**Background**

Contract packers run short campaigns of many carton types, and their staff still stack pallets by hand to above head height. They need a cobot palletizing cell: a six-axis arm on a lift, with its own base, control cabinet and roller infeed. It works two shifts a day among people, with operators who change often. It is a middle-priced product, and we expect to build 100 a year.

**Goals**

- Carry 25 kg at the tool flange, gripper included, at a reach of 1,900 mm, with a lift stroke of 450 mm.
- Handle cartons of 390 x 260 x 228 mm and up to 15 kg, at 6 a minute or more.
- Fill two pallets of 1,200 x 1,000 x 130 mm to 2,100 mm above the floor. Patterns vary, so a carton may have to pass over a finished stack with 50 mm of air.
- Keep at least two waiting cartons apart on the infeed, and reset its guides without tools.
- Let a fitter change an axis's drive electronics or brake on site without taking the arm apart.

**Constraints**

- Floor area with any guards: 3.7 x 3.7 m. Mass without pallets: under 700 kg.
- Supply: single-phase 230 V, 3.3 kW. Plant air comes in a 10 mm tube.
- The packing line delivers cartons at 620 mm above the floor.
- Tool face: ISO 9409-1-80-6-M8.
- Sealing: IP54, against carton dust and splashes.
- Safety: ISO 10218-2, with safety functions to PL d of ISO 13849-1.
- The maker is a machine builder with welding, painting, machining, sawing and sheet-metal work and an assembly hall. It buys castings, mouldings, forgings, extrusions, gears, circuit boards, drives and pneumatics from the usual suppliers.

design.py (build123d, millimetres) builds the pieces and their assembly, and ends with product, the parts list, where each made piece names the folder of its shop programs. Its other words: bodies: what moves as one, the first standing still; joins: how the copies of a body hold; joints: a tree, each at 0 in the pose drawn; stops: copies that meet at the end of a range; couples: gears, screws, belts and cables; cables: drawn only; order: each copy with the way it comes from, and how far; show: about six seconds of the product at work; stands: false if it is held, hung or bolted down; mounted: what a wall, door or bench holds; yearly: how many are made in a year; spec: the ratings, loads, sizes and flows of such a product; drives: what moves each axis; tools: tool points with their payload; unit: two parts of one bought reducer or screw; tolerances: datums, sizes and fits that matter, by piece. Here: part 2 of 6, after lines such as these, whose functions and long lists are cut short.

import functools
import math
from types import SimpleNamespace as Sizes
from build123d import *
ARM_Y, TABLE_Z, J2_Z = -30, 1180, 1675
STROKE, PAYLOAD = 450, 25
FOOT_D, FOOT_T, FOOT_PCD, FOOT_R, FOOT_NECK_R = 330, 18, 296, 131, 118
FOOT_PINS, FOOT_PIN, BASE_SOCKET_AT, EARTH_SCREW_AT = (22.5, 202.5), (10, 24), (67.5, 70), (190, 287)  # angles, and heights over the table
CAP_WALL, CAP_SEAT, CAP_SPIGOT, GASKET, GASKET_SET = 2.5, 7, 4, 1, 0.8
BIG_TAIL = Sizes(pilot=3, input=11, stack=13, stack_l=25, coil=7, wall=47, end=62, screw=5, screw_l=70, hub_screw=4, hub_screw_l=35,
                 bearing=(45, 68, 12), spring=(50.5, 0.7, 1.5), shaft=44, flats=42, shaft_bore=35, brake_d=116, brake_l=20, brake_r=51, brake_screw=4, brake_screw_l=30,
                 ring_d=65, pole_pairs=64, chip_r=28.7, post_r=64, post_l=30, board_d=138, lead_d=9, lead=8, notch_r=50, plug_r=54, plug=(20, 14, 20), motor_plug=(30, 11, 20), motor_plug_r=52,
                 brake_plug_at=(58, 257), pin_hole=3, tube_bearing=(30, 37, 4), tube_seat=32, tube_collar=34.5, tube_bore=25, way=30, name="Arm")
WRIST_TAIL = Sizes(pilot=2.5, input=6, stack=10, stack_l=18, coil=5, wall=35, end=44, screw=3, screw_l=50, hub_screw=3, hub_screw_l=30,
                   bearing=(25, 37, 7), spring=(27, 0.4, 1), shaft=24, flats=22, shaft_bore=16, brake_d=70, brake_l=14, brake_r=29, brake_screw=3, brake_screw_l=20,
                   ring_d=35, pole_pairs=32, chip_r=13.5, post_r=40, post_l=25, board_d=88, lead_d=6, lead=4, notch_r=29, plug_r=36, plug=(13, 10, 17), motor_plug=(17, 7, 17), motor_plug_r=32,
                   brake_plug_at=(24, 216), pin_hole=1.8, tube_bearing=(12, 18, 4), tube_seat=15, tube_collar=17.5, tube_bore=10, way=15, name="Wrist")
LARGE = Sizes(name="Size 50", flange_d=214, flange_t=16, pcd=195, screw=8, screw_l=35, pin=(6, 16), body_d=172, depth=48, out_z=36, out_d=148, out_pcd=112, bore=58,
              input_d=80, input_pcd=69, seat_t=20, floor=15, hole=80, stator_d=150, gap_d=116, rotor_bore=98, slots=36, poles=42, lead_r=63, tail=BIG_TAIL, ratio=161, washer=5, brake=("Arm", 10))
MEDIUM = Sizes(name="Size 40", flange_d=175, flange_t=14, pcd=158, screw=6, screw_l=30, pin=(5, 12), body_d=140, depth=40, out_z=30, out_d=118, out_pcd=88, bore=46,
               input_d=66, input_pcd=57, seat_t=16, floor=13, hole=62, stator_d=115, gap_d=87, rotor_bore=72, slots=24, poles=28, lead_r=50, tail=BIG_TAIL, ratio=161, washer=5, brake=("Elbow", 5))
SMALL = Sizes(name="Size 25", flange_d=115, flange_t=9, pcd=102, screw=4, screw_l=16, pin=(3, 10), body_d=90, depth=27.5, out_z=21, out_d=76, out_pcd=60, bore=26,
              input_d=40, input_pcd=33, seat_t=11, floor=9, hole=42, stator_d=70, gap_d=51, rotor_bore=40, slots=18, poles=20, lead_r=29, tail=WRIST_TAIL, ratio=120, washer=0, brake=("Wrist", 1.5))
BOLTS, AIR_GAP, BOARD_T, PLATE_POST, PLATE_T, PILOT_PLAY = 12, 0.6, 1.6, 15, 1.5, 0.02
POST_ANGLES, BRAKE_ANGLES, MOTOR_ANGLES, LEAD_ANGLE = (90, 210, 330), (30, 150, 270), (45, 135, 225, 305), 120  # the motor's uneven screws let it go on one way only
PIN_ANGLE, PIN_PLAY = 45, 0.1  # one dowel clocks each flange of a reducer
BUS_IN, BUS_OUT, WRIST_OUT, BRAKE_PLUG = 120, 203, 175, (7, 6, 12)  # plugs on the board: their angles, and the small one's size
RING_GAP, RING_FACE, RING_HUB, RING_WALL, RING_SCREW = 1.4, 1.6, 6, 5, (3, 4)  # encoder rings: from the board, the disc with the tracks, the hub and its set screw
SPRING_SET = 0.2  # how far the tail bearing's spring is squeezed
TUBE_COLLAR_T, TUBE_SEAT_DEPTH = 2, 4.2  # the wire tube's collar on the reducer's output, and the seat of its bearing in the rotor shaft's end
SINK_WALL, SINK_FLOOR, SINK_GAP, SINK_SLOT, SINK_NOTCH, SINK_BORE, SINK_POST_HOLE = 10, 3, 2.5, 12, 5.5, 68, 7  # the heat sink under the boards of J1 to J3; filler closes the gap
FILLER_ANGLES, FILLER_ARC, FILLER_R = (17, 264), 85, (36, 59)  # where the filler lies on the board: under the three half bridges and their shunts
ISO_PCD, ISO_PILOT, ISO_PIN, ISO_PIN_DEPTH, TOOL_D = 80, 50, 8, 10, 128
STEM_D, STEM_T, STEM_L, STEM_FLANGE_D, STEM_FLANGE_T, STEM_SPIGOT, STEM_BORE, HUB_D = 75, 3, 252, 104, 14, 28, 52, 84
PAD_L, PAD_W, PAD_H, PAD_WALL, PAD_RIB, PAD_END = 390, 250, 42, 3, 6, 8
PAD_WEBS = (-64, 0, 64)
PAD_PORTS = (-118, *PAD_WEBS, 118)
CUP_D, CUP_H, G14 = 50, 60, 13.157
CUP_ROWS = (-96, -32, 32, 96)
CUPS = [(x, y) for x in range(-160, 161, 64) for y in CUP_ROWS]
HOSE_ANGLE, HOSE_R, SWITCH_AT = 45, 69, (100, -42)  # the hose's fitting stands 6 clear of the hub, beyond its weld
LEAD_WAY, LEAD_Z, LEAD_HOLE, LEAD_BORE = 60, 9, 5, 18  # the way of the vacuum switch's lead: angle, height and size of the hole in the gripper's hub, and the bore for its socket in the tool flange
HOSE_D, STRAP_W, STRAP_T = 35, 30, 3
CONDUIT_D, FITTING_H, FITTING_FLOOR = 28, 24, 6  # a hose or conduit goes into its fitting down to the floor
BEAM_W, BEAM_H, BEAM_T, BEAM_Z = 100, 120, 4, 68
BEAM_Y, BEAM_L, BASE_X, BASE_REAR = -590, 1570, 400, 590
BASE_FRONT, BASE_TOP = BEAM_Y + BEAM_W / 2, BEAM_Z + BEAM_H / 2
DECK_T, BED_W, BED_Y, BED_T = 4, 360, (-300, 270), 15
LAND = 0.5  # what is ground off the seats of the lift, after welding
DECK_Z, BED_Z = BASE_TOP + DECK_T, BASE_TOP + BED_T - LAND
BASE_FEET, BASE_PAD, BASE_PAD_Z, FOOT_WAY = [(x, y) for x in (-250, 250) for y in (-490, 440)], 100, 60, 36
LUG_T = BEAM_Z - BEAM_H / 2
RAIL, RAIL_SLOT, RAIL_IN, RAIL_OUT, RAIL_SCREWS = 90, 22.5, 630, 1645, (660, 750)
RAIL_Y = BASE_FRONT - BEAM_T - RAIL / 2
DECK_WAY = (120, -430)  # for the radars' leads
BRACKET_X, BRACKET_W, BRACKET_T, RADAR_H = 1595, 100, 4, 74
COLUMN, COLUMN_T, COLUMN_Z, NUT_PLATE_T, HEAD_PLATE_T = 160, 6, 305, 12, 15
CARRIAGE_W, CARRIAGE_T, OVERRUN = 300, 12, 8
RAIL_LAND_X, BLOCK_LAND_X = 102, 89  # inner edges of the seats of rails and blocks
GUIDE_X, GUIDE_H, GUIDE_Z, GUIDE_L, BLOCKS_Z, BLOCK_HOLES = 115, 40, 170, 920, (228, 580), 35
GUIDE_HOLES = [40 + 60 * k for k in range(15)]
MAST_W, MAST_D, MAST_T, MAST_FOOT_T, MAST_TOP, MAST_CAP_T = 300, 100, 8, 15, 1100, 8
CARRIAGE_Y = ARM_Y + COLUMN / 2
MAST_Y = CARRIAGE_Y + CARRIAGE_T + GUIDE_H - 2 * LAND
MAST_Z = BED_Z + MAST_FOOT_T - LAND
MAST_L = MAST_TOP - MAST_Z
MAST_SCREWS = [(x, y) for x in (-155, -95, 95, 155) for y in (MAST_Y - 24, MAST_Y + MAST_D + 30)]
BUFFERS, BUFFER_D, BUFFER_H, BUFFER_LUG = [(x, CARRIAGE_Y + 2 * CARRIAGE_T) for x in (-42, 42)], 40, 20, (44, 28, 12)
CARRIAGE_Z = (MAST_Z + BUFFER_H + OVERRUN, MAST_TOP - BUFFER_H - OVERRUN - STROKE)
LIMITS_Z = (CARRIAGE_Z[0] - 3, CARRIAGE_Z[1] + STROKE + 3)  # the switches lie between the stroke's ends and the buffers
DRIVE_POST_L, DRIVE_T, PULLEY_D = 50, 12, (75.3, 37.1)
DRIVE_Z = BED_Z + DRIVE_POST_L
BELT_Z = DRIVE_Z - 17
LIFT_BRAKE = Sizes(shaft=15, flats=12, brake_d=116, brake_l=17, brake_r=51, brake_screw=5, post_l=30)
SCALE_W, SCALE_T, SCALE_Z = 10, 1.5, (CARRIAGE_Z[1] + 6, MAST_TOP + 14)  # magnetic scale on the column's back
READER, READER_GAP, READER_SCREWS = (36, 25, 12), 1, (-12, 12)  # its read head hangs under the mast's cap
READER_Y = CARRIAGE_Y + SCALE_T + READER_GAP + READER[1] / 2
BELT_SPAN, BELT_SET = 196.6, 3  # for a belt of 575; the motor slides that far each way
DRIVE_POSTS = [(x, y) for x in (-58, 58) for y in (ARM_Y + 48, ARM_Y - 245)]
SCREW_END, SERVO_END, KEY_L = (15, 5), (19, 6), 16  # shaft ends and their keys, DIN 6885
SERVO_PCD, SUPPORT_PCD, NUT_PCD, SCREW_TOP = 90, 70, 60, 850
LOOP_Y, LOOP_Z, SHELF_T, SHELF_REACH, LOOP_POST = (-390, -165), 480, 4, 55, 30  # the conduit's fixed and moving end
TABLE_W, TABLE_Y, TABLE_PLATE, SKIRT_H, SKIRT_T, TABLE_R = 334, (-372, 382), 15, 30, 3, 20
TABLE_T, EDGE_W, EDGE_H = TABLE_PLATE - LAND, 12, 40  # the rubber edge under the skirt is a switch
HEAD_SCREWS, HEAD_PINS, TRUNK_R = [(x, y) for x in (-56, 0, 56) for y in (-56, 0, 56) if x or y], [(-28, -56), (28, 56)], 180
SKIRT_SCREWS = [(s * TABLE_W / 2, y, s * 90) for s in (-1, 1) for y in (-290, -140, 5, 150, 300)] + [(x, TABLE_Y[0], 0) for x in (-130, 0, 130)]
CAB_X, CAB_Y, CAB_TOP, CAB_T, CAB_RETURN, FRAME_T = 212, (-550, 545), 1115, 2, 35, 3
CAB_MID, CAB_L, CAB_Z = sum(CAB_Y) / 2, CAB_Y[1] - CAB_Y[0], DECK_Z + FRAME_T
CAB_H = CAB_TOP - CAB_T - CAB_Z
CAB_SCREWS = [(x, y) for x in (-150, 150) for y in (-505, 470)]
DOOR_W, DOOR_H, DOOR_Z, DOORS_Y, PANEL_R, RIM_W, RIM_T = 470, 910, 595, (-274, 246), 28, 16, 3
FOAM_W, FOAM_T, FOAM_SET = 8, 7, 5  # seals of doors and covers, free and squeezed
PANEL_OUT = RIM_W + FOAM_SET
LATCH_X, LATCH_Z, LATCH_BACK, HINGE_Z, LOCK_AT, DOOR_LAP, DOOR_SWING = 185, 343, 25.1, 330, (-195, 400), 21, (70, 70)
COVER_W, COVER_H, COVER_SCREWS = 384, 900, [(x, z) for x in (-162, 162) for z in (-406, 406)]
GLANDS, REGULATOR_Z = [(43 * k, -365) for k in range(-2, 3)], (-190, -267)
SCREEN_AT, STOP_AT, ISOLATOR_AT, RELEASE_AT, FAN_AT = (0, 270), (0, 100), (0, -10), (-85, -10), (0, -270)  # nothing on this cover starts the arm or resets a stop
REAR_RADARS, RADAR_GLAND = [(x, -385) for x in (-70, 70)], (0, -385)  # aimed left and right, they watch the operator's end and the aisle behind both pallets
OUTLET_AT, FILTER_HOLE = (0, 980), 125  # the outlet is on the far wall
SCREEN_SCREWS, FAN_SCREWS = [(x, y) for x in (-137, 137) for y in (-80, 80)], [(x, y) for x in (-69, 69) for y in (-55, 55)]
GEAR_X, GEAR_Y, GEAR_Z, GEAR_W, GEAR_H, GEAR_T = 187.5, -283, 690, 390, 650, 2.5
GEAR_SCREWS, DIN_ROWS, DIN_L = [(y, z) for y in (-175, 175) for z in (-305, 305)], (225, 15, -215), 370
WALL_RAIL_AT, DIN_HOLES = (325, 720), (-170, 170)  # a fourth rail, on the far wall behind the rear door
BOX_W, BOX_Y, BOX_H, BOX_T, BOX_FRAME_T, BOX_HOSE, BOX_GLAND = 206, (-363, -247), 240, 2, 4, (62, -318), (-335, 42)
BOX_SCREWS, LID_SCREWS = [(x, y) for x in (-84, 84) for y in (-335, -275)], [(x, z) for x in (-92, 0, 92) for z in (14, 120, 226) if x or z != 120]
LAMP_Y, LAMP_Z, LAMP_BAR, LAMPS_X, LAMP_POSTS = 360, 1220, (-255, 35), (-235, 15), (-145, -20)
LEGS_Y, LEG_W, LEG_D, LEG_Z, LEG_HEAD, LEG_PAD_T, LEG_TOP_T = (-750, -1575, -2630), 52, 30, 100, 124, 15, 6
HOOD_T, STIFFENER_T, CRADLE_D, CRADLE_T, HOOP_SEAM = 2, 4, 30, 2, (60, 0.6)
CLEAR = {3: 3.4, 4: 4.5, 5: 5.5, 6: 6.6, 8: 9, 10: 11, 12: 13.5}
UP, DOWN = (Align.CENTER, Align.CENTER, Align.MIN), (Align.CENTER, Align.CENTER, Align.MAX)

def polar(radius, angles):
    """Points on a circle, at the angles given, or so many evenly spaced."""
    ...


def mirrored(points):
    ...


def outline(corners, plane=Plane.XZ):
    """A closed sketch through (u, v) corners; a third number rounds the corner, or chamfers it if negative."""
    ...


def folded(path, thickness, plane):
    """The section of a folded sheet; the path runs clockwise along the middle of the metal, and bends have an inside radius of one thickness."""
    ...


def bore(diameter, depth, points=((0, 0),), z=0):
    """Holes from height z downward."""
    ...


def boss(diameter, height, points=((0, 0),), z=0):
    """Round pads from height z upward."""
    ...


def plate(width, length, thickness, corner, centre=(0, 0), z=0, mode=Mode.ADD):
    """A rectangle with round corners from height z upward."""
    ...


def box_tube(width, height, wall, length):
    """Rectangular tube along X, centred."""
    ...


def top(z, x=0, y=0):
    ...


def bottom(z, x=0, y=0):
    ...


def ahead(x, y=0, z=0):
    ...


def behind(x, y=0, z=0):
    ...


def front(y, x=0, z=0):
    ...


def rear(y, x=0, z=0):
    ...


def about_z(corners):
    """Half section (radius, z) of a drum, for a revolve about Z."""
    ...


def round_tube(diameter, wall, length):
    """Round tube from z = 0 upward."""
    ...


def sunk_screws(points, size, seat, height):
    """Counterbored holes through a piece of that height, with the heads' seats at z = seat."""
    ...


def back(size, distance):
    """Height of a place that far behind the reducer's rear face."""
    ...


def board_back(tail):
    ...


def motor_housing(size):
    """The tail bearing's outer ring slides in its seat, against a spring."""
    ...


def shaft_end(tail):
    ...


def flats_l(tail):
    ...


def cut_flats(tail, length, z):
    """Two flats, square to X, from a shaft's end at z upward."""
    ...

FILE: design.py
def rotor_shaft(size):
    tail, hub, journal = size.tail, size.rotor_bore / 2 - 0.02, size.tail.bearing[0] / 2 + 0.005
    nose, joint, collar = back(size, tail.input - 3), back(size, tail.input), back(size, tail.stack - 2)
    heads, wall, end = back(size, tail.stack + tail.stack_l + 2), back(size, tail.wall), back(size, shaft_end(tail))
    seat = tail.tube_bearing[1] / 2 - 0.005
    with BuildPart() as shaft:
        revolve(outline([(size.input_d / 2, nose, -0.4), (hub + 3, nose), (hub + 3, collar), (hub, collar), (hub, heads, -0.5), (journal + 1, heads), (journal + 1, wall), (journal, wall),
                         (journal, wall - tail.bearing[2]), (tail.shaft / 2, wall - tail.bearing[2] - 1.5), (tail.shaft / 2, end, -0.4), (seat, end, -0.3),
                         (seat, end + TUBE_SEAT_DEPTH), (tail.shaft_bore / 2, end + TUBE_SEAT_DEPTH), (tail.shaft_bore / 2, joint), (size.input_d / 2, joint)]))
        bore(CLEAR[tail.hub_screw], joint - heads, polar(size.input_pcd / 2, 4), joint)
        cut_flats(tail, flats_l(tail), end)  # for the brake's disc and the encoder ring's set screw
    return shaft.part


def wire_tube(size):
    """Its collar stops on the reducer's output, where its seat is bonded; the journal carries its bearing and the joint's encoder ring."""
    tail, high = size.tail, size.out_z + TUBE_COLLAR_T
    journal, seat, collar, inner = tail.tube_bearing[0] / 2 - 0.01, tail.tube_seat / 2, tail.tube_collar / 2, tail.tube_bore / 2
    step_z, end = back(size, shaft_end(tail) - TUBE_SEAT_DEPTH - 2), back(size, board_back(tail) + BOARD_T + RING_GAP + RING_FACE + RING_HUB + 1)
    with BuildPart() as tube:
        revolve(outline([(inner, end, -0.3), (journal, end, -0.3), (journal, step_z), (seat, step_z + 3), (seat, size.out_z), (collar, size.out_z), (collar, high), (inner, high, -0.5)]))
    return tube.part


def make_size_50_motor_housing():
    return motor_housing(LARGE)


def make_size_40_motor_housing():
    return motor_housing(MEDIUM)


def make_size_25_motor_housing():
    return motor_housing(SMALL)


def make_size_50_rotor_shaft():
    return rotor_shaft(LARGE)


def make_size_40_rotor_shaft():
    return rotor_shaft(MEDIUM)


def make_size_25_rotor_shaft():
    return rotor_shaft(SMALL)


def make_size_50_wire_tube():
    return wire_tube(LARGE)


def make_size_40_wire_tube():
    return wire_tube(MEDIUM)


def make_size_25_wire_tube():
    return wire_tube(SMALL)


def make_ring(bore_d, outer_d, height, edge=0.3):
    """Bearing rings, bushes and spacers."""
    with BuildPart() as ring:
        revolve(outline([(bore_d / 2, 0, -edge), (outer_d / 2, 0, -edge), (outer_d / 2, height, -edge), (bore_d / 2, height, -edge)]))
    return ring.part


def make_bearing_ring(bearing, outer):
    middle, ball = (bearing[0] + bearing[1]) / 2, (bearing[1] - bearing[0]) / 4
    with BuildPart() as ring:
        add(make_ring(middle + 0.1, bearing[1], bearing[2], 0.5) if outer else make_ring(bearing[0], middle - 0.1, bearing[2], 0.5))
        with Locations(top(bearing[2] / 2)):
            Torus(middle / 2, ball / 2 + 0.05 * outer, mode=Mode.SUBTRACT if outer else Mode.ADD)
    return ring.part


def make_bearing_spring(tail):
    """A soft disc spring at its free height; its outer edge bears on the bearing, whose face is z = 0."""
    (bore_d, thick, fitted), outer = tail.spring, tail.bearing[1] / 2 - 0.25
    high, low = SPRING_SET / 2, -fitted - SPRING_SET / 2
    with BuildPart() as spring:
        revolve(outline([(outer, high), (outer, high - thick), (bore_d / 2, low), (bore_d / 2, low + thick)]))
    return spring.part


def ring_hub(tail, on_shaft):
    """Radius of an encoder ring's seat, and of its hub."""
    seat = (tail.shaft if on_shaft else tail.tube_bearing[0]) / 2
    return seat + (0.015 if on_shaft else 0.005), seat + RING_WALL


def make_encoder_ring(tail, on_shaft):
    """Two fine magnetic tracks on z = 0, on a steel carrier. The motor's ring slips on until its lip meets the end of the rotor shaft.
    The joint's ring slides down the wire tube onto a feeler gauge of 0.5 laid on its chip, and its set screw locks it there."""
    (seat, hub), high = ring_hub(tail, on_shaft), RING_FACE + RING_HUB
    lip = tail.shaft_bore / 2 + 0.5
    inside = [(hub, high), (seat, high, -0.4), (seat, RING_FACE), (lip, RING_FACE), (lip, 0)] if on_shaft else [(hub, high), (seat, high), (seat, 0, -0.4)]
    with BuildPart() as ring:
        revolve(outline([(tail.ring_d / 2, 0), (tail.ring_d / 2, RING_FACE), (hub, RING_FACE), *inside]))
        with Locations(ahead(hub, 0, RING_FACE + RING_HUB / 2)):
            bore(RING_SCREW[0], RING_WALL + 1)
    return ring.part


SINK_H = BIG_TAIL.post_l - SINK_GAP
SINK_SEAT = SINK_H - BIG_TAIL.brake_screw - 0.5


def make_arm_heat_sink():
    """A cup over the brake, which takes the bridge's heat from the board to the motor housing. Its rim seats on z = 0, and it lies as the board does."""
    tail, outer = BIG_TAIL, BIG_TAIL.board_d / 2
    with BuildPart() as sink:
        revolve(outline([(outer - SINK_WALL, 0, -0.5), (outer, 0), (outer, SINK_H), (SINK_BORE / 2, SINK_H), (SINK_BORE / 2, SINK_H - SINK_FLOOR), (outer - SINK_WALL, SINK_H - SINK_FLOOR)]))
        bore(SINK_POST_HOLE, SINK_H, board_holes(tail), SINK_H)
        sunk_screws(mirrored(polar(tail.post_r, BRAKE_ANGLES)), tail.brake_screw, SINK_SEAT, SINK_H)
        with BuildSketch():  # for the motor's and the brake's leads
            with Locations(Rot(0, 0, -LEAD_ANGLE)):
                SlotCenterPoint((outer, 0), (tail.notch_r, 0), SINK_SLOT)
        extrude(amount=SINK_H, mode=Mode.SUBTRACT)
        with Locations([Rot(0, 0, -angle) * Pos(tail.post_r, 0) for angle in MOTOR_ANGLES]):
            Box(2 * SINK_WALL, SINK_SLOT, SINK_NOTCH, align=UP, mode=Mode.SUBTRACT)  # over the heads of the size 40 motor's screws
    return sink.part


def make_gap_filler():
    """Laid on the heat sink as a paste; the board spreads it, and it cures soft."""
    with BuildPart() as filler:
        revolve(outline([(FILLER_R[0], 0), (FILLER_R[1], 0), (FILLER_R[1], SINK_GAP), (FILLER_R[0], SINK_GAP)]), revolution_arc=FILLER_ARC)
    return filler.part


def make_brake(tail):
    """Magnet body, armature and counter plate of a hollow spring brake; it seats on z = 0 and hangs below."""
    hub, disc = tail.shaft / 2 + 5, tail.brake_r - 6
    with BuildPart() as brake:
        revolve(outline([(hub, 0), (tail.brake_d / 2, 0), (tail.brake_d / 2, -tail.brake_l, -1), (hub, -tail.brake_l), (hub, 3 - tail.brake_l), (disc + 0.5, 3 - tail.brake_l),
                         (disc + 0.5, 6 - tail.brake_l), (hub, 6 - tail.brake_l)]))
        if tail is LIFT_BRAKE:
            bore(tail.brake_screw, tail.brake_l, polar(tail.brake_r, BRAKE_ANGLES))
        else:
            bore(CLEAR[tail.brake_screw], tail.brake_l, polar(tail.brake_r, BRAKE_ANGLES))
            bore(tail.lead_d, tail.brake_l, polar(tail.notch_r, [LEAD_ANGLE]))
    return brake.part


def make_brake_disc(tail):
    """It slides on the shaft's two flats, and so finds its own place between the plates."""
    hub, disc = tail.shaft / 2 + 4.5, tail.brake_r - 6
    with BuildPart() as rotor:
        revolve(about_z([(hub, -2), (hub, 5.8 - tail.brake_l), (disc, 5.8 - tail.brake_l), (disc, 3.2 - tail.brake_l), (hub, 3.2 - tail.brake_l), (hub, -tail.brake_l)]))
        with BuildSketch():
            Circle(tail.shaft / 2 + 0.04)
            Rectangle(tail.flats + 0.08, tail.shaft + 1, mode=Mode.INTERSECT)
        extrude(amount=-tail.brake_l, mode=Mode.SUBTRACT)
    return rotor.part


def board_holes(tail):
    """The posts as the board has them: its parts face the cap."""
    return polar(tail.post_r, [-a for a in POST_ANGLES])


def plugs(tail):
    """All plugs stand on the side toward the cap: name, kind, size and place. The arm's board has a third bus plug, behind a fuse, for the wrist."""
    def along_edge(radius, angle):
        return Rot(0, 0, angle) * top(BOARD_T, radius) * Rot(0, 0, 90)

    found = {"in": (f"{tail.name} bus", tail.plug, along_edge(tail.plug_r, BUS_IN)), "out": (f"{tail.name} bus", tail.plug, along_edge(tail.plug_r, BUS_OUT)),
             "motor": (f"{tail.name} motor", tail.motor_plug, top(BOARD_T, tail.motor_plug_r)), "brake": ("Brake", BRAKE_PLUG, along_edge(*tail.brake_plug_at))}
    if tail is BIG_TAIL:
        found["wrist"] = ("Wrist bus", WRIST_TAIL.plug, along_edge(tail.plug_r, WRIST_OUT))
    return found


def power_pins(kind, size):
    """A plug's heavy pins about its middle, each with its hole."""
    hole = (WRIST_TAIL if kind.startswith("Wrist") else BIG_TAIL).pin_hole
    return [(s * size[0] / 3, 0, hole) for s in (1, 0, -1)] if kind.endswith("motor") else [(s * size[0] / 4, size[1] / 6, hole) for s in (-1, 1)] if kind.endswith("bus") else []


def drive_board(tail):
    with BuildPart() as board:
        round_tube(tail.board_d, (tail.board_d - tail.way - 3) / 2, BOARD_T)
        bore(3.2, BOARD_T, board_holes(tail), BOARD_T)
        with BuildSketch():  # the motor's and the brake's leads come up through this notch
            with Locations(Rot(0, 0, -LEAD_ANGLE)):
                SlotCenterPoint((tail.board_d / 2, 0), (tail.notch_r, 0), tail.lead_d)
        extrude(amount=BOARD_T, mode=Mode.SUBTRACT)
        for kind, size, place in plugs(tail).values():
            for x, y, hole in power_pins(kind, size):
                with Locations(place):
                    bore(hole, BOARD_T, [(x, y)])
    return board.part


def make_plug(width, depth, height):
    """A keyed socket with its plug in it."""
    with BuildPart() as plug:
        extrude(outline([(-width / 2, -depth / 2, -1.5), (width / 2, -depth / 2), (width / 2, depth / 2), (-width / 2, depth / 2, -1.5)], Plane.XY), height, dir=(0, 0, 1))
        with Locations((0, depth / 2, height * 0.6)):
            Box(width / 3, 3, height / 2)  # latch
    return plug.part


def cable_plate(tail):
    with BuildPart() as spider:
        with BuildSketch() as sketch:
            Circle(tail.way / 2 + 10)
            for angle in POST_ANGLES:
                with Locations(Rot(0, 0, -angle) * Pos(tail.post_r / 2, 0)):
                    SlotCenterToCenter(tail.post_r, 9)
            Circle(tail.way / 2 + 1, mode=Mode.SUBTRACT)
        extrude(amount=PLATE_T)
        bore(CLEAR[3], PLATE_T, board_holes(tail) + polar(tail.way / 2 + 5.5, BRAKE_ANGLES[:2]), PLATE_T)  # screws, cable ties
    return spider.part


def make_arm_drive_board():
    return drive_board(BIG_TAIL)


def make_wrist_drive_board():
    return drive_board(WRIST_TAIL)


def make_arm_cable_plate():
    return cable_plate(BIG_TAIL)


def make_wrist_cable_plate():
    return cable_plate(WRIST_TAIL)


# Gripper

STEM_SCREWS, HOSE_AT = [Rot(0, 0, a) * ahead(STEM_D / 2) for a in (0, 120, 240)], polar(HOSE_R, [HOSE_ANGLE])[0]


def stem_spigot():
    """The corners of the spigot that the tube slips over, from its shoulder round to the bore."""
    radius, end = STEM_D / 2 - STEM_T - 0.15, STEM_FLANGE_T + STEM_SPIGOT
    return [(radius, STEM_FLANGE_T), (radius, end, -1), (STEM_BORE / 2, end)]


def cut_stem_threads():
    with Locations([top(STEM_FLANGE_T + STEM_SPIGOT / 2) * s for s in STEM_SCREWS]):
        bore(6, 14)


def make_stem_flange():
    pilot = ISO_PILOT / 2 - PILOT_PLAY
    with BuildPart() as flange:
        revolve(outline([(20, -4), (pilot, -4, -0.5), (pilot, 0), (STEM_FLANGE_D / 2, 0, -0.5), (STEM_FLANGE_D / 2, STEM_FLANGE_T, -3), *stem_spigot(), (STEM_BORE / 2, 6), (20, 6)]))
        sunk_screws(polar(ISO_PCD / 2, range(30, 360, 60)), 8, 5.5, STEM_FLANGE_T + STEM_SPIGOT)
        bore(ISO_PIN + 0.1, STEM_FLANGE_T, polar(ISO_PCD / 2, (0,)), STEM_FLANGE_T)
        cut_stem_threads()
    return flange.part


def make_gripper_hub():
    """Welded on the gripper's roof, so that no screw passes into the vacuum."""
    with BuildPart() as hub:
        revolve(outline([(STEM_BORE / 2, 0), (HUB_D / 2, 0), (HUB_D / 2, 4, -1), (STEM_D / 2, 4), (STEM_D / 2, STEM_FLANGE_T), *stem_spigot()]))
        cut_stem_threads()
        with Locations(Rot(0, 0, LEAD_WAY) * ahead(STEM_D / 2, 0, LEAD_Z)):
            bore(LEAD_HOLE, 14)
    return hub.part


def make_stem_tube():
    with BuildPart() as tube:
        round_tube(STEM_D, STEM_T, STEM_L)
        with Locations([top(z) * s for s in STEM_SCREWS for z in (STEM_SPIGOT / 2, STEM_L - STEM_SPIGOT / 2)]):
            bore(CLEAR[6], STEM_T + 2)
    return tube.part


def make_gripper_body():
    """Extruded vacuum chamber with ribs for the threads; the stem stands on z = 0 and the cups on z = PAD_H."""
    half = PAD_W / 2
    with BuildPart() as body:
        with BuildSketch(Plane.YZ):
            with Locations((0, PAD_H / 2)):
                RectangleRounded(PAD_W, PAD_H, 3)
                RectangleRounded(PAD_W - 2 * PAD_WALL, PAD_H - 2 * PAD_WALL, 1, mode=Mode.SUBTRACT)
            with Locations([(y, PAD_H / 2) for y in PAD_WEBS]):
                Rectangle(PAD_WALL, PAD_H)
                Circle(5)
            with Locations([(s * (half - 6), PAD_H / 2) for s in (-1, 1)]):
                Rectangle(12, 11)
            with Locations([(y, PAD_H - PAD_RIB / 2) for y in CUP_ROWS]):
                Rectangle(20, PAD_RIB)
            with Locations([(s * (PAD_WEBS[-1] - 18), PAD_RIB / 2) for s in (-1, 1)]):
                Rectangle(36, PAD_RIB)
            with Locations((-half, PAD_H / 2), (half, PAD_H / 2)):
                Rectangle(3, 6, mode=Mode.SUBTRACT)  # groove along each side
        extrude(amount=PAD_L / 2, both=True)
        bore(G14, PAD_RIB, CUPS, PAD_H)
        bore(25, PAD_RIB, [HOSE_AT], PAD_RIB)
        bore(G14, PAD_RIB, [SWITCH_AT], PAD_RIB)
        with Locations([end(s * PAD_L / 2, y, PAD_H / 2) for end, s in ((ahead, 1), (behind, -1)) for y in PAD_PORTS]):
            bore(5, 16)
    return body.part


def gripper_end(thickness, channel):
    plate(PAD_H, PAD_W, thickness, 3)
    for at in ((x, y) for x in (-11, 11) for y in PAD_WEBS):
        plate(8, 44, channel, 3.5, at, mode=Mode.SUBTRACT)  # joins the chambers on both sides of a web
    bore(CLEAR[5], thickness, [(0, y) for y in PAD_PORTS], thickness)


def make_gripper_end():
    with BuildPart() as end:
        gripper_end(PAD_END, 5)
    return end.part


def make_gripper_gasket():
    with BuildPart() as gasket:
        gripper_end(GASKET, GASKET)
    return gasket.part


def make_suction_cup():
    r = CUP_D / 2
    with BuildPart() as cup:
        revolve(outline([(3, -5), (G14 / 2, -5), (G14 / 2, 0), (9.5, 0), (9.5, 18), (13, 18), (13, 24), (r - 2, 33, 1.5), (14, 39), (r - 1, 45, 1.5), (15, 51), (r, CUP_H - 1), (r, CUP_H), (r - 2, CUP_H), (11, 52), (3, 50)]))
    return cup.part


def make_hose_strap(tube_d):
    """A band round a tube, with an eye for the hose on +X."""
    with BuildPart() as strap:
        boss(tube_d + 2 * STRAP_T, STRAP_W, z=-STRAP_W / 2)
        boss(HOSE_D + 2 * STRAP_T + 1, STRAP_W, [(strap_eye(tube_d), 0)], -STRAP_W / 2)
        with Locations((strap_eye(tube_d) / 2, 0)):
            Box(strap_eye(tube_d), HOSE_D / 2, STRAP_W)
        bore(tube_d, STRAP_W, z=STRAP_W / 2)
        bore(HOSE_D + 1, STRAP_W, [(strap_eye(tube_d), 0)], STRAP_W / 2)
    return strap.part


def strap_eye(tube_d):
    return max(HOSE_R, (tube_d + HOSE_D) / 2 + STRAP_T)


# Base and pallet rails

def make_front_beam():
    with BuildPart() as beam:
        box_tube(BEAM_W, BEAM_H, BEAM_T, BEAM_L)
        with Locations([rear(BEAM_W / 2, s * x, z) for s in (-1, 1) for x in RAIL_SCREWS for z in (-RAIL_SLOT, RAIL_SLOT)]):
            bore(CLEAR[8], BEAM_T)
        with Locations(rear(BEAM_W / 2, DECK_WAY[0])):
            bore(22, BEAM_T)
    return beam.part


def make_side_beam():
    with BuildPart() as beam:
        box_tube(BEAM_W, BEAM_H, BEAM_T, BASE_REAR - BASE_FRONT)
        with Locations(bottom(-BEAM_H / 2)):
            bore(10, BEAM_T)  # vent
    return beam.part


def make_cross_beam():
    with BuildPart() as beam:
        box_tube(BEAM_W, BEAM_H, BEAM_T, 2 * (BASE_X - BEAM_W))
        with Locations(bottom(-BEAM_H / 2)):
            bore(10, BEAM_T)  # vent
    return beam.part


def make_deck():
    with BuildPart() as deck:
        plate(2 * BASE_X - 16, BASE_REAR - BASE_FRONT + 12, DECK_T, 5, (0, (BASE_REAR + BASE_FRONT) / 2 - 14))
        plate(BED_W + 12, BED_Y[1] - BED_Y[0] + 12, DECK_T, 8, (0, sum(BED_Y) / 2), mode=Mode.SUBTRACT)
        bore(CLEAR[6], DECK_T, CAB_SCREWS, DECK_T)
        bore(22, DECK_T, [DECK_WAY], DECK_T)
        bore(FOOT_WAY, DECK_T, BASE_FEET, DECK_T)  # for key and socket spanner over the levelling feet
    return deck.part


def make_bed_plate():
    with BuildPart() as bed:
        plate(BED_W, BED_Y[1] - BED_Y[0], BED_T - LAND, 8, (0, sum(BED_Y) / 2))
        plate(BED_W - 140, 130, BED_T, 30, (0, ARM_Y - 120), mode=Mode.SUBTRACT)
        with BuildSketch():  # the lift's brake drops off the screw into this bay and slides out, so that it and the belt are changed in place
            SlotCenterPoint((0, ARM_Y - 50), (0, ARM_Y), LIFT_BRAKE.brake_d + 4)
        extrude(amount=BED_T, mode=Mode.SUBTRACT)
        bore(12, BED_T, MAST_SCREWS, BED_T)
        bore(10, BED_T, DRIVE_POSTS, BED_T)
    return bed.part


def make_base_pad():
    with BuildPart() as pad:
        plate(BASE_PAD, BASE_PAD, LEG_PAD_T, 6)
        bore(16, LEG_PAD_T, z=LEG_PAD_T)
    return pad.part


def make_anchor_lug():
    """Under the rear end of a side beam, for a floor anchor M12."""
    with BuildPart() as lug:
        plate(80, 130, LUG_T, 12)
        bore(CLEAR[12], LUG_T, [(0, 35)], LUG_T)
    return lug.part


def make_pallet_rail():
    """Slotted profile 90 x 90, slot 10."""
    face = RAIL / 2
    with BuildPart() as rail:
        with BuildSketch(Plane.YZ):
            RectangleRounded(RAIL, RAIL, 4)
            for turn in (0, 90, 180, 270):
                for u in (-RAIL_SLOT, RAIL_SLOT):
                    slot = [(5, 1), (5, -5), (10, -5), (10, -8), (5.5, -13), (-5.5, -13), (-10, -8), (-10, -5), (-5, -5), (-5, 1)]
                    add(Rot(0, 0, turn) * outline([(u + a, face + b) for a, b in slot], Plane.XY), mode=Mode.SUBTRACT)
            RectangleRounded(56, 56, 8, mode=Mode.SUBTRACT)
        extrude(amount=(RAIL_OUT - RAIL_IN) / 2, both=True)
    return rail.part


def make_slot_nut():
    """For slot 10, M8; z = 0 bears under the slot's lips."""
    with BuildPart() as nut:
        extrude(outline([(-9.5, 0), (9.5, 0), (9.5, -2.8), (5.5, -7), (-5.5, -7), (-9.5, -2.8)], Plane.YZ), 11, both=True)
        bore(8, 7)
    return nut.part


BRACKET_Y, BRACKET_TOP = RAIL_Y - RAIL / 2 - BRACKET_T, BEAM_Z + RAIL / 2 + BRACKET_T + 1
BRACKET_SCREWS, RADAR_SCREWS = [(x, z) for x in (-24, 24) for z in (-RAIL_SLOT, RAIL_SLOT)], [(x, BRACKET_Y + 46) for x in (-40, 40)]


def make_rail_bracket():
    web, half = BRACKET_Y + BRACKET_T / 2, BRACKET_T / 2
    with BuildPart() as bracket:
        extrude(folded([(web - 42, half), (web, half), (web, BRACKET_TOP + 3 - half), (web + 85, BRACKET_TOP + 3 - half)], BRACKET_T, Plane.YZ), BRACKET_W / 2, both=True)
        with Locations([front(BRACKET_Y, x, BEAM_Z + z) for x, z in BRACKET_SCREWS]):
            bore(CLEAR[8], BRACKET_T)
        bore(CLEAR[10], BRACKET_T, [(x, web - 28) for x in (-35, 35)], BRACKET_T)  # floor anchors
        bore(4, BRACKET_T, RADAR_SCREWS, BRACKET_TOP + 3)
    return bracket.part


def make_radar():
    with BuildPart() as radar:
        plate(96, 66, 6, 5)
        plate(62, 60, RADAR_H - 6, 8, z=6)
        with Locations(ahead(31, 0, 45), behind(-31, 0, 45)):
            boss(20, 9)  # tilt pivots
        bore(CLEAR[4], 6, [(x, 0) for x, _ in RADAR_SCREWS], 6)
        bore(4, 9, [(-18, 0), (18, 0)], RADAR_H)
    return radar.part


def make_radar_hood():
    with BuildPart() as hood:
        extrude(folded([(-47, -6), (-33, 1), (33, 1), (47, -6)], HOOD_T, Plane.YZ), 45, both=True)
        bore(CLEAR[4], HOOD_T, [(-18, 0), (18, 0)], HOOD_T)
    return hood.part


# Lift

def make_mast():
    """Along X, as sawn; the rails lie on +Z."""
    with BuildPart() as mast:
        box_tube(MAST_W, MAST_D, MAST_T, MAST_L)
        with Locations([(0, s * MAST_W / 2, MAST_D / 2) for s in (-1, 1)]):
            Box(MAST_L, MAST_W - 2 * RAIL_LAND_X, LAND, align=DOWN, mode=Mode.SUBTRACT)
        bore(6, MAST_T, [(GUIDE_Z + z - MAST_Z - MAST_L / 2, y) for z in GUIDE_HOLES for y in (-GUIDE_X, GUIDE_X)], MAST_D / 2)
        bore(12, MAST_T, [(z - MAST_Z - MAST_L / 2, 0) for z in LIMITS_Z], MAST_D / 2)
        with Locations(bottom(-MAST_D / 2)):
            bore(25, MAST_T)  # way out for the limit switches' leads
    return mast.part


def make_mast_foot():
    with BuildPart() as foot:
        plate(BED_W - 10, 212, MAST_FOOT_T - LAND, 8, (0, MAST_Y + 42))
        bore(CLEAR[12], MAST_FOOT_T, MAST_SCREWS, MAST_FOOT_T)
        bore(8, MAST_FOOT_T, BUFFERS, MAST_FOOT_T)
    return foot.part


def make_mast_cap():
    with BuildPart() as cap:
        with BuildSketch():
            add(outline([(-65, CARRIAGE_Y + 3, 5), (65, CARRIAGE_Y + 3, 5), (65, MAST_Y + 4, 8), (146, MAST_Y + 4, 12), (146, MAST_Y + MAST_D - 4, 12),
                         (-146, MAST_Y + MAST_D - 4, 12), (-146, MAST_Y + 4, 12), (-65, MAST_Y + 4, 8)], Plane.XY))
        extrude(amount=MAST_CAP_T)
        bore(8, MAST_CAP_T, BUFFERS, MAST_CAP_T)
        bore(12, MAST_CAP_T, [(0, MAST_Y + MAST_D / 2)], MAST_CAP_T)  # lifting eye
        bore(4, MAST_CAP_T, [(x, READER_Y) for x in READER_SCREWS], MAST_CAP_T)
    return cap.part


def make_guide_rail():
    """Profile rail 25 along +Y, on z = 0."""
    with BuildPart() as rail:
        extrude(outline([(-11.5, 0), (11.5, 0), (11.5, 7), (8.5, 10), (8.5, 14), (11.5, 17), (11.5, 22, -1), (-11.5, 22, -1), (-11.5, 17), (-8.5, 14), (-8.5, 10), (-11.5, 7)]), GUIDE_L, dir=(0, 1, 0))
        bore(7, 22, [(0, y) for y in GUIDE_HOLES], 22)
        bore(11, 9, [(0, y) for y in GUIDE_HOLES], 22)
    return rail.part


BLOCK_SCREWS = [(x * BLOCK_HOLES / 2, y * BLOCK_HOLES / 2) for x in (-1, 1) for y in (-1, 1)]


def make_guide_block():
    side = [(11.55, 5.5), (11.55, 7.05), (8.55, 10.05), (8.55, 13.95), (11.55, 16.95), (11.55, 22.05)]
    with BuildPart() as block:
        extrude(outline([(24, GUIDE_H, -1), (24, 5.5), *side, *[(-x, z) for x, z in side[::-1]], (-24, 5.5), (-24, GUIDE_H, -1)]), 42, both=True)
        bore(6, 10, BLOCK_SCREWS, GUIDE_H)
    return block.part


def make_carriage_plate():
    with BuildPart() as carriage:
        plate(CARRIAGE_W, CARRIAGE_Z[1] - CARRIAGE_Z[0], CARRIAGE_T, 6, (0, sum(CARRIAGE_Z) / 2))
        plate(90, 200, CARRIAGE_T, 30, (0, 450), mode=Mode.SUBTRACT)
        with Locations([(s * CARRIAGE_W / 2, sum(CARRIAGE_Z) / 2) for s in (-1, 1)]):
            Box(CARRIAGE_W - 2 * BLOCK_LAND_X, CARRIAGE_Z[1] - CARRIAGE_Z[0], LAND, align=UP, mode=Mode.SUBTRACT)
        bore(CLEAR[6], CARRIAGE_T, [(s * GUIDE_X + x, z + y) for s in (-1, 1) for z in BLOCKS_Z for x, y in BLOCK_SCREWS], CARRIAGE_T)
    return carriage.part


def make_buffer_lug():
    with BuildPart() as lug:
        plate(*BUFFER_LUG, 3)
    return lug.part


COLUMN_L, COLUMN_PORTS = TABLE_Z - TABLE_T - HEAD_PLATE_T + LAND - COLUMN_Z, (420, 1134)


def make_lift_column():
    """Along X, as sawn; +Z faces the conveyor."""
    with BuildPart() as column:
        box_tube(COLUMN, COLUMN, COLUMN_T, COLUMN_L)
        bore(25, COLUMN_T, [(z - COLUMN_Z - COLUMN_L / 2, 0) for z in COLUMN_PORTS], COLUMN / 2)  # cable ways
        with Locations(bottom(-COLUMN / 2, COLUMN_PORTS[1] - COLUMN_Z - COLUMN_L / 2)):
            bore(25, COLUMN_T)
    return column.part


LOOP_POST_L = LOOP_Z + STROKE / 2 - SHELF_T - DECK_Z


def make_loop_post():
    with BuildPart() as post:
        box_tube(LOOP_POST, LOOP_POST, 2, LOOP_POST_L)
    return post.part


def make_loop_shelf():
    """Holds one end of the lift's conduit; the hole is at the origin, the welded end at +Y."""
    with BuildPart() as shelf:
        plate(56, SHELF_REACH + 28, SHELF_T, 5, (0, (SHELF_REACH - 28) / 2), -SHELF_T)
        bore(32.3, SHELF_T)
    return shelf.part


def make_nut_plate():
    with BuildPart() as base:
        plate(COLUMN, COLUMN, NUT_PLATE_T - LAND, 2 * COLUMN_T)
        bore(46.6, NUT_PLATE_T, z=NUT_PLATE_T)
        bore(8, NUT_PLATE_T, polar(NUT_PCD / 2, 6), NUT_PLATE_T)
    return base.part

def make_column_head():
    with BuildPart() as head:
        plate(COLUMN, COLUMN, HEAD_PLATE_T - LAND, 2 * COLUMN_T)
        bore(60, HEAD_PLATE_T, z=HEAD_PLATE_T)
        bore(12, HEAD_PLATE_T, HEAD_SCREWS, HEAD_PLATE_T)
        bore(FOOT_PIN[0], HEAD_PLATE_T, HEAD_PINS, HEAD_PLATE_T)
    return head.part


TRUNK_AT = next((x, ARM_Y + y) for x, y in polar(TRUNK_R, BASE_SOCKET_AT[:1]))


def make_lift_table():
    with BuildPart() as table:
        plate(TABLE_W, TABLE_Y[1] - TABLE_Y[0], TABLE_T, TABLE_R - SKIRT_T + 0.5, (0, sum(TABLE_Y) / 2))
        bore(20, TABLE_T, [TRUNK_AT], TABLE_T)
        bore(FOOT_PIN[0] + PIN_PLAY, TABLE_T, [(x, ARM_Y + y) for x, y in HEAD_PINS], TABLE_T)
        bore(FOOT_PIN[0], TABLE_T, [(x, ARM_Y + y) for x, y in polar(FOOT_PCD / 2, FOOT_PINS)], TABLE_T)
        bore(40, TABLE_T, [(0, sum(BOX_Y) / 2)], TABLE_T)
        bore(CLEAR[12], TABLE_T, [(x, ARM_Y + y) for x, y in HEAD_SCREWS], TABLE_T)
        bore(12, TABLE_T, [(x, ARM_Y + y) for x, y in polar(FOOT_PCD / 2, 8)], TABLE_T)
        bore(5, TABLE_T, BOX_SCREWS, TABLE_T)
        bore(8, TABLE_T, [(x, LAMP_Y) for x in LAMP_POSTS], TABLE_T)
        with Locations([Pos(x, y, TABLE_T / 2) * Rot(0, 0, turn) * front(0) for x, y, turn in SKIRT_SCREWS]):
            bore(4, 12)
    return table.part


def hoop(width, length, corner, wall, height, centre=(0, 0), z=0):
    """Flat bar bent to a closed frame; the ends meet on the -Y side."""
    plate(width, length, height, corner, centre, z)
    plate(width - 2 * wall, length - 2 * wall, height, corner - wall, centre, z, Mode.SUBTRACT)
    with Locations((centre[0] + HOOP_SEAM[0], centre[1] - length / 2, z)):
        Box(HOOP_SEAM[1], 3 * wall, height, align=UP, mode=Mode.SUBTRACT)


def make_table_skirt():
    with BuildPart() as skirt:
        hoop(TABLE_W + 2 * SKIRT_T, TABLE_Y[1] - TABLE_Y[0] + 2 * SKIRT_T, TABLE_R, SKIRT_T, SKIRT_H, (0, sum(TABLE_Y) / 2), TABLE_T - SKIRT_H)
        with Locations([Pos(x, y, TABLE_T / 2) * Rot(0, 0, turn) * front(-SKIRT_T) for x, y, turn in SKIRT_SCREWS]):
            bore(CLEAR[4], SKIRT_T)
    return skirt.part


def make_switching_edge():
    """Stuck under the table, inside the skirt; a hand between it and the roof stops the lift."""
    length, corner = TABLE_Y[1] - TABLE_Y[0], TABLE_R - SKIRT_T + 0.5
    with BuildPart() as edge:
        plate(TABLE_W, length, EDGE_H, corner, (0, sum(TABLE_Y) / 2), -EDGE_H)
        plate(TABLE_W - 2 * EDGE_W, length - 2 * EDGE_W, EDGE_H, corner - EDGE_W, (0, sum(TABLE_Y) / 2), -EDGE_H, Mode.SUBTRACT)
        fillet(edge.edges().group_by(Axis.Z)[0], 4)
    return edge.part


SERVO_Y, CORNERS = ARM_Y - BELT_SPAN, (45, 135, 225, 315)
SERVO_SLOTS, SERVO_SLOT_W = [(x, SERVO_Y + y) for x, y in polar(SERVO_PCD / 2, CORNERS)], 6


def make_drive_plate():
    with BuildPart() as base:
        plate(146, 324, DRIVE_T, 10, (0, ARM_Y - 99))
        bore(52, DRIVE_T, [(0, ARM_Y)], DRIVE_T)  # room for the lock nut's socket
        bore(CLEAR[LIFT_BRAKE.brake_screw], DRIVE_T, [(x, ARM_Y - y) for x, y in polar(LIFT_BRAKE.brake_r, BRAKE_ANGLES)], DRIVE_T)
        with BuildSketch():  # slots, to set the belt's tension
            with Locations((0, SERVO_Y)):
                SlotCenterToCenter(2 * BELT_SET, 70.5, rotation=90)
            with Locations(SERVO_SLOTS):
                SlotCenterToCenter(2 * BELT_SET, SERVO_SLOT_W, rotation=90)
        extrude(amount=DRIVE_T, mode=Mode.SUBTRACT)
        bore(6, DRIVE_T, [(x, ARM_Y + y) for x, y in polar(SUPPORT_PCD / 2, CORNERS)], DRIVE_T)
        bore(CLEAR[10], DRIVE_T, DRIVE_POSTS, DRIVE_T)
    return base.part


def make_screw_support():
    """Flanged unit with a pair of angular contact bearings, bore 20."""
    with BuildPart() as unit:
        plate(68, 68, 22, 8)
        boss(57, 52)
        bore(32.1, 52, z=52)
        bore(CLEAR[6], 22, polar(SUPPORT_PCD / 2, CORNERS), 22)
    return unit.part


def make_key(end):
    """It lies in the shaft's +X side, about z = 0."""
    shaft, size = end
    with BuildPart() as key:
        with BuildSketch(Plane.YZ.offset(shaft / 2 - 0.6 * size)):
            SlotOverall(KEY_L, size, rotation=90)
        extrude(amount=size)
    return key.part


def make_ball_screw():
    seat, end = DRIVE_Z + DRIVE_T, DRIVE_Z - LIFT_BRAKE.post_l - LIFT_BRAKE.brake_l
    with BuildPart() as screw:
        revolve(about_z([(SCREW_END[0] / 2, end, -0.5), (SCREW_END[0] / 2, seat - 14), (10, seat - 14), (10, seat + 52), (12.5, seat + 52), (12.5, SCREW_TOP, -1)]))
        add(top(BELT_Z) * make_key(SCREW_END), mode=Mode.SUBTRACT)
        cut_flats(LIFT_BRAKE, LIFT_BRAKE.brake_l, end)
    return screw.part


def make_ball_nut():
    """The flange's upper face is z = 0."""
    with BuildPart() as nut:
        boss(74, 12, z=-12)
        boss(46, 70)
        bore(25.1, 82, z=70)
        bore(CLEAR[8], 12, polar(NUT_PCD / 2, 6))
    return nut.part


def make_servo():
    """80 mm frame; the flange seats on z = 0."""
    with BuildPart() as servo:
        plate(80, 80, 8, 6)
        plate(80, 80, 150, 6, z=8)
        bore(16, 150, polar(SERVO_PCD / 2 + 3, CORNERS), 158)
        boss(70, 24, z=158)
        boss(70, 3, z=-3)
        with Locations((0, -44, 140)):
            Box(30, 10, 30)  # sockets
        bore(19.1, 103, z=100)
        bore(CLEAR[5], 8, polar(SERVO_PCD / 2, CORNERS), 8)
    return servo.part


def make_servo_shaft():
    with BuildPart() as shaft:
        revolve(about_z([(SERVO_END[0] / 2, -40, -0.5), (SERVO_END[0] / 2, 99.8)]))
        add(top(BELT_Z - DRIVE_Z - DRIVE_T) * make_key(SERVO_END), mode=Mode.SUBTRACT)
    return shaft.part


def make_pulley(diameter, end):
    r, (shaft, key) = diameter / 2, end
    with BuildPart() as pulley:
        revolve(outline([(shaft / 2 + 0.01, -11), (r + 4, -11), (r + 4, -9), (r, -9), (r, 9), (r + 4, 9), (r + 4, 11), (shaft / 2 + 0.01, 11, -0.5)]))
        with Locations((shaft / 2, 0)):
            Box(0.8 * key + 0.4, key, 22, mode=Mode.SUBTRACT)  # keyway
        with Locations(front(-r)):
            bore(4, r)  # set screw
    return pulley.part


def make_lift_belt():
    with BuildPart() as belt:
        for grow, mode in ((2.2, Mode.ADD), (0, Mode.SUBTRACT)):
            big, small = (d / 2 + grow for d in PULLEY_D)
            lean = math.degrees(math.asin((big - small) / BELT_SPAN))
            (bx, by), (sx, sy) = polar(big, (-lean,))[0], polar(small, (-lean,))[0]
            with BuildSketch() as loop:
                with BuildLine():
                    ThreePointArc((bx, by), (0, big), (-bx, by))
                    Line((-bx, by), (-sx, sy - BELT_SPAN))
                    ThreePointArc((-sx, sy - BELT_SPAN), (0, -small - BELT_SPAN), (sx, sy - BELT_SPAN))
                    Line((sx, sy - BELT_SPAN), (bx, by))
                make_face()
            extrude(amount=7.5, both=True, mode=mode)
    return belt.part


def make_buffer():
    with BuildPart() as buffer:
        boss(BUFFER_D, BUFFER_H)
        boss(8, 10, z=-10)
    return buffer.part


def make_lift_scale():
    """It lies along Y, on z = 0."""
    with BuildPart() as scale:
        Box(SCALE_W, SCALE_Z[1] - SCALE_Z[0], SCALE_T, align=UP)
    return scale.part


def make_read_head():
    with BuildPart() as head:
        plate(*READER, 2)
        bore(CLEAR[4], READER[2], [(x, 0) for x in READER_SCREWS], READER[2])
    return head.part


def make_barrel_sensor(diameter, ahead_of, behind_of):
    with BuildPart() as sensor:
        revolve(about_z([(diameter / 2, -behind_of, -1), (diameter / 2, ahead_of, -1)]))
    return sensor.part


# Cabinet. Panels lie flat: x across, y up, +z outward.

def cabinet_side():
    half, middle = CAB_L / 2 - CAB_T / 2, -CAB_T / 2
    extrude(folded([(-half, -CAB_RETURN), (-half, middle), (half, middle), (half, -CAB_RETURN)], CAB_T, Plane.XZ), CAB_H / 2, both=True)


PANEL_Y = DOOR_Z - CAB_Z - CAB_H / 2


def make_cabinet_door_frame():
    with BuildPart() as side:
        cabinet_side()
        for y in DOORS_Y:
            plate(DOOR_W - 2 * DOOR_LAP, DOOR_H - 2 * DOOR_LAP, CAB_T, 12, (CAB_MID - y, PANEL_Y), -CAB_T, Mode.SUBTRACT)
    return side.part


def make_cabinet_wall():
    """The far side."""
    with BuildPart() as side:
        cabinet_side()
        bore(CLEAR[6], CAB_T, [(GEAR_Y + y - CAB_MID, GEAR_Z + z - CAB_Z - CAB_H / 2) for y, z in GEAR_SCREWS])
        u, v = OUTLET_AT[0] - CAB_MID, OUTLET_AT[1] - CAB_Z - CAB_H / 2
        plate(FILTER_HOLE, FILTER_HOLE, CAB_T, 2, (u, v), -CAB_T, Mode.SUBTRACT)
        bore(CLEAR[4], CAB_T, [(u + x, v + y) for x, y in FAN_SCREWS])
        bore(CLEAR[5], CAB_T, [(WALL_RAIL_AT[0] + x - CAB_MID, WALL_RAIL_AT[1] - CAB_Z - CAB_H / 2) for x in DIN_HOLES])
    return side.part


def make_cabinet_end():
    with BuildPart() as end:
        Box(2 * (CAB_X - CAB_RETURN), CAB_H, FRAME_T, align=DOWN)
        plate(284, COVER_H - 60, FRAME_T, 12, (0, PANEL_Y), -FRAME_T, Mode.SUBTRACT)
        bore(CLEAR[6], FRAME_T, [(x, PANEL_Y + z) for x, z in COVER_SCREWS])
    return end.part


def make_cabinet_roof():
    with BuildPart() as roof:
        plate(2 * CAB_X, CAB_L, CAB_T, 2 * CAB_T, (0, CAB_MID))
        plate(COLUMN + 10, COLUMN + 10, CAB_T, 17, (0, ARM_Y), mode=Mode.SUBTRACT)
    return roof.part


def make_cabinet_floor():
    with BuildPart() as floor:
        plate(2 * CAB_X, CAB_L, FRAME_T, 2 * CAB_T, (0, CAB_MID))
        plate(BED_W + 16, 890, FRAME_T, 10, (0, -20), mode=Mode.SUBTRACT)
        bore(CLEAR[6], FRAME_T, CAB_SCREWS, FRAME_T)
    return floor.part


LATCHES, HANDLE_SCREWS = [(LATCH_X, z) for z in (-LATCH_Z, LATCH_Z)], [(LATCH_X - 4, z) for z in (-32, 32)]


def door():
    """The rim's upper edge is z = 0; the hinges are on -X."""
    plate(DOOR_W, DOOR_H, CAB_T, PANEL_R)
    bore(20.3, CAB_T, LATCHES, CAB_T)
    bore(CLEAR[4], CAB_T, HANDLE_SCREWS, CAB_T)


def make_front_door():
    with BuildPart() as leaf:
        door()
    return leaf.part


def make_rear_door():
    with BuildPart() as leaf:
        door()
        bore(20.3, CAB_T, [LOCK_AT], CAB_T)
    return leaf.part


def make_door_rim():
    with BuildPart() as frame:
        hoop(DOOR_W, DOOR_H, PANEL_R, RIM_T, RIM_W, z=-RIM_W)
    return frame.part


def make_cover_rim():
    with BuildPart() as frame:
        hoop(COVER_W, COVER_H, PANEL_R, RIM_T, RIM_W, z=-RIM_W)
    return frame.part


def make_panel_seal(width, height):
    """Foam strip on the cabinet, where the rim of a door or cover lands."""
    middle = (FOAM_W - RIM_T) / 2
    with BuildPart() as seal:
        plate(width + 2 * middle, height + 2 * middle, FOAM_T, PANEL_R + middle)
        plate(width + 2 * (middle - FOAM_W), height + 2 * (middle - FOAM_W), FOAM_T, PANEL_R + middle - FOAM_W, mode=Mode.SUBTRACT)
    return seal.part


def cover():
    plate(COVER_W, COVER_H, CAB_T, PANEL_R)
    bore(10.5, CAB_T, COVER_SCREWS, CAB_T)


def make_front_cover():
    with BuildPart() as panel:
        cover()
        bore(20.3, CAB_T, GLANDS, CAB_T)
        bore(CLEAR[6], CAB_T, [(0, z) for z in REGULATOR_Z], CAB_T)
    return panel.part


def make_control_cover():
    """The operator's end."""
    with BuildPart() as panel:
        cover()
        plate(260, 190, CAB_T, 2, SCREEN_AT, mode=Mode.SUBTRACT)
        bore(22.3, CAB_T, [STOP_AT, ISOLATOR_AT, RELEASE_AT], CAB_T)
        bore(20.3, CAB_T, [RADAR_GLAND], CAB_T)
        bore(4, CAB_T, [(u + x, v) for u, v in REAR_RADARS for x, _ in RADAR_SCREWS], CAB_T)
        plate(FILTER_HOLE, FILTER_HOLE, CAB_T, 2, FAN_AT, mode=Mode.SUBTRACT)
        bore(CLEAR[4], CAB_T, [(u + x, v + y) for (u, v), screws in ((SCREEN_AT, SCREEN_SCREWS), (FAN_AT, FAN_SCREWS)) for x, y in screws], CAB_T)
    return panel.part


HINGE_X, HINGE_LIFT = DOOR_W / 2 + 9, 9


def make_hinge_pin_leaf():
    """Weld-on hinge along Z; this leaf's back is on y = -HINGE_LIFT."""
    with BuildPart() as leaf:
        boss(12, 30, z=-30)
        boss(6, 24)
        with Locations((0, -HINGE_LIFT / 2, -15)):
            Box(5, HINGE_LIFT, 30)
    return leaf.part


def make_hinge_eye_leaf():
    with BuildPart() as leaf:
        boss(12, 30, z=0.05)
        with Locations(((HINGE_X - DOOR_W / 2) / 2, 0, 15.05)):
            Box(HINGE_X - DOOR_W / 2, 5, 30)
        bore(6.1, 25, z=25.05)
    return leaf.part


def make_latch_housing():
    with BuildPart() as case:
        plate(28, 28, 4, 5)
        boss(20, 21, z=-21)
        bore(14.1, 25, z=4)
    return case.part


def make_lock_housing():
    with BuildPart() as case:
        revolve(outline([(7.05, -21), (10, -21), (10, 0), (14, 0), (14, 6, 4), (7.05, 6)]))
    return case.part


def make_latch_spindle(key=(7, 7)):
    with BuildPart() as spindle:
        revolve(about_z([(9, -LATCH_BACK), (9, -21.05), (7, -21.05), (7, 3)]))
        with Locations((0, 0, 3)):
            Box(*key, 5, align=DOWN, mode=Mode.SUBTRACT)  # for the key
        with Locations((0, 0, -LATCH_BACK)):
            Box(8, 8, 2.5, align=DOWN)
        bore(5, 12, z=9.5 - LATCH_BACK)
    return spindle.part


def make_latch_tongue():
    with BuildPart() as tongue:
        with BuildSketch(Plane.XY.offset(-LATCH_BACK - 3)):
            SlotCenterPoint((16, 0), (32, 0), 18)
            Rectangle(8.1, 8.1, mode=Mode.SUBTRACT)
        extrude(amount=3)
        chamfer(tongue.faces().sort_by(Axis.Z)[-1].outer_wire().edges(), 1.5, 2.5)  # draws the door onto its seal
    return tongue.part


def make_door_handle():
    with BuildPart() as handle:
        plate(24, 88, 8, 4)
        plate(14, 46, 6, 4, z=2, mode=Mode.SUBTRACT)
        bore(4, 7, [(0, -32), (0, 32)], 7)
    return handle.part


def make_panel_device(thread, head_d, head_h, behind_l, way=0, knob=0):
    """Lamps, buttons, locks, glands and fittings: a head on z = 0 and a threaded barrel below."""
    with BuildPart() as device:
        revolve(about_z([(thread / 2, -behind_l), (thread / 2, 0), (head_d / 2, 0), (head_d / 2, head_h, min(head_h, head_d / 2) / 2)]))
        if knob:
            revolve(about_z([(head_d / 4, head_h), (head_d / 4, head_h + 8), (knob / 2, head_h + 8), (knob / 2, head_h + 22, 8)]))
        if way:
            bore(way, head_h + behind_l, z=head_h)
    return device.part


def make_hose_fitting(thread, hose_d, behind_l, way):
    """A socket that grips and seals a hose or conduit on its outside; the thread is below z = 0."""
    outer, inner = max(hose_d + 7, thread + 8) / 2, hose_d / 2 + 0.1
    with BuildPart() as fitting:
        revolve(outline([(way / 2, -behind_l), (thread / 2, -behind_l), (thread / 2, 0), (outer, 0), (outer, FITTING_H, -1.5), (inner, FITTING_H, -0.8), (inner, FITTING_FLOOR), (way / 2, FITTING_FLOOR)]))
    return fitting.part


def make_cover_screw():
    """Captive screw with a domed head; its shoulder seats on the cabinet."""
    with BuildPart() as screw:
        revolve(about_z([(3, -PANEL_OUT - CAB_T - 9), (3, -PANEL_OUT - CAB_T), (5, -PANEL_OUT - CAB_T), (5, 0), (15, 0), (15, 7, 5)]))
        socket(4, 7, 4)
    return screw.part
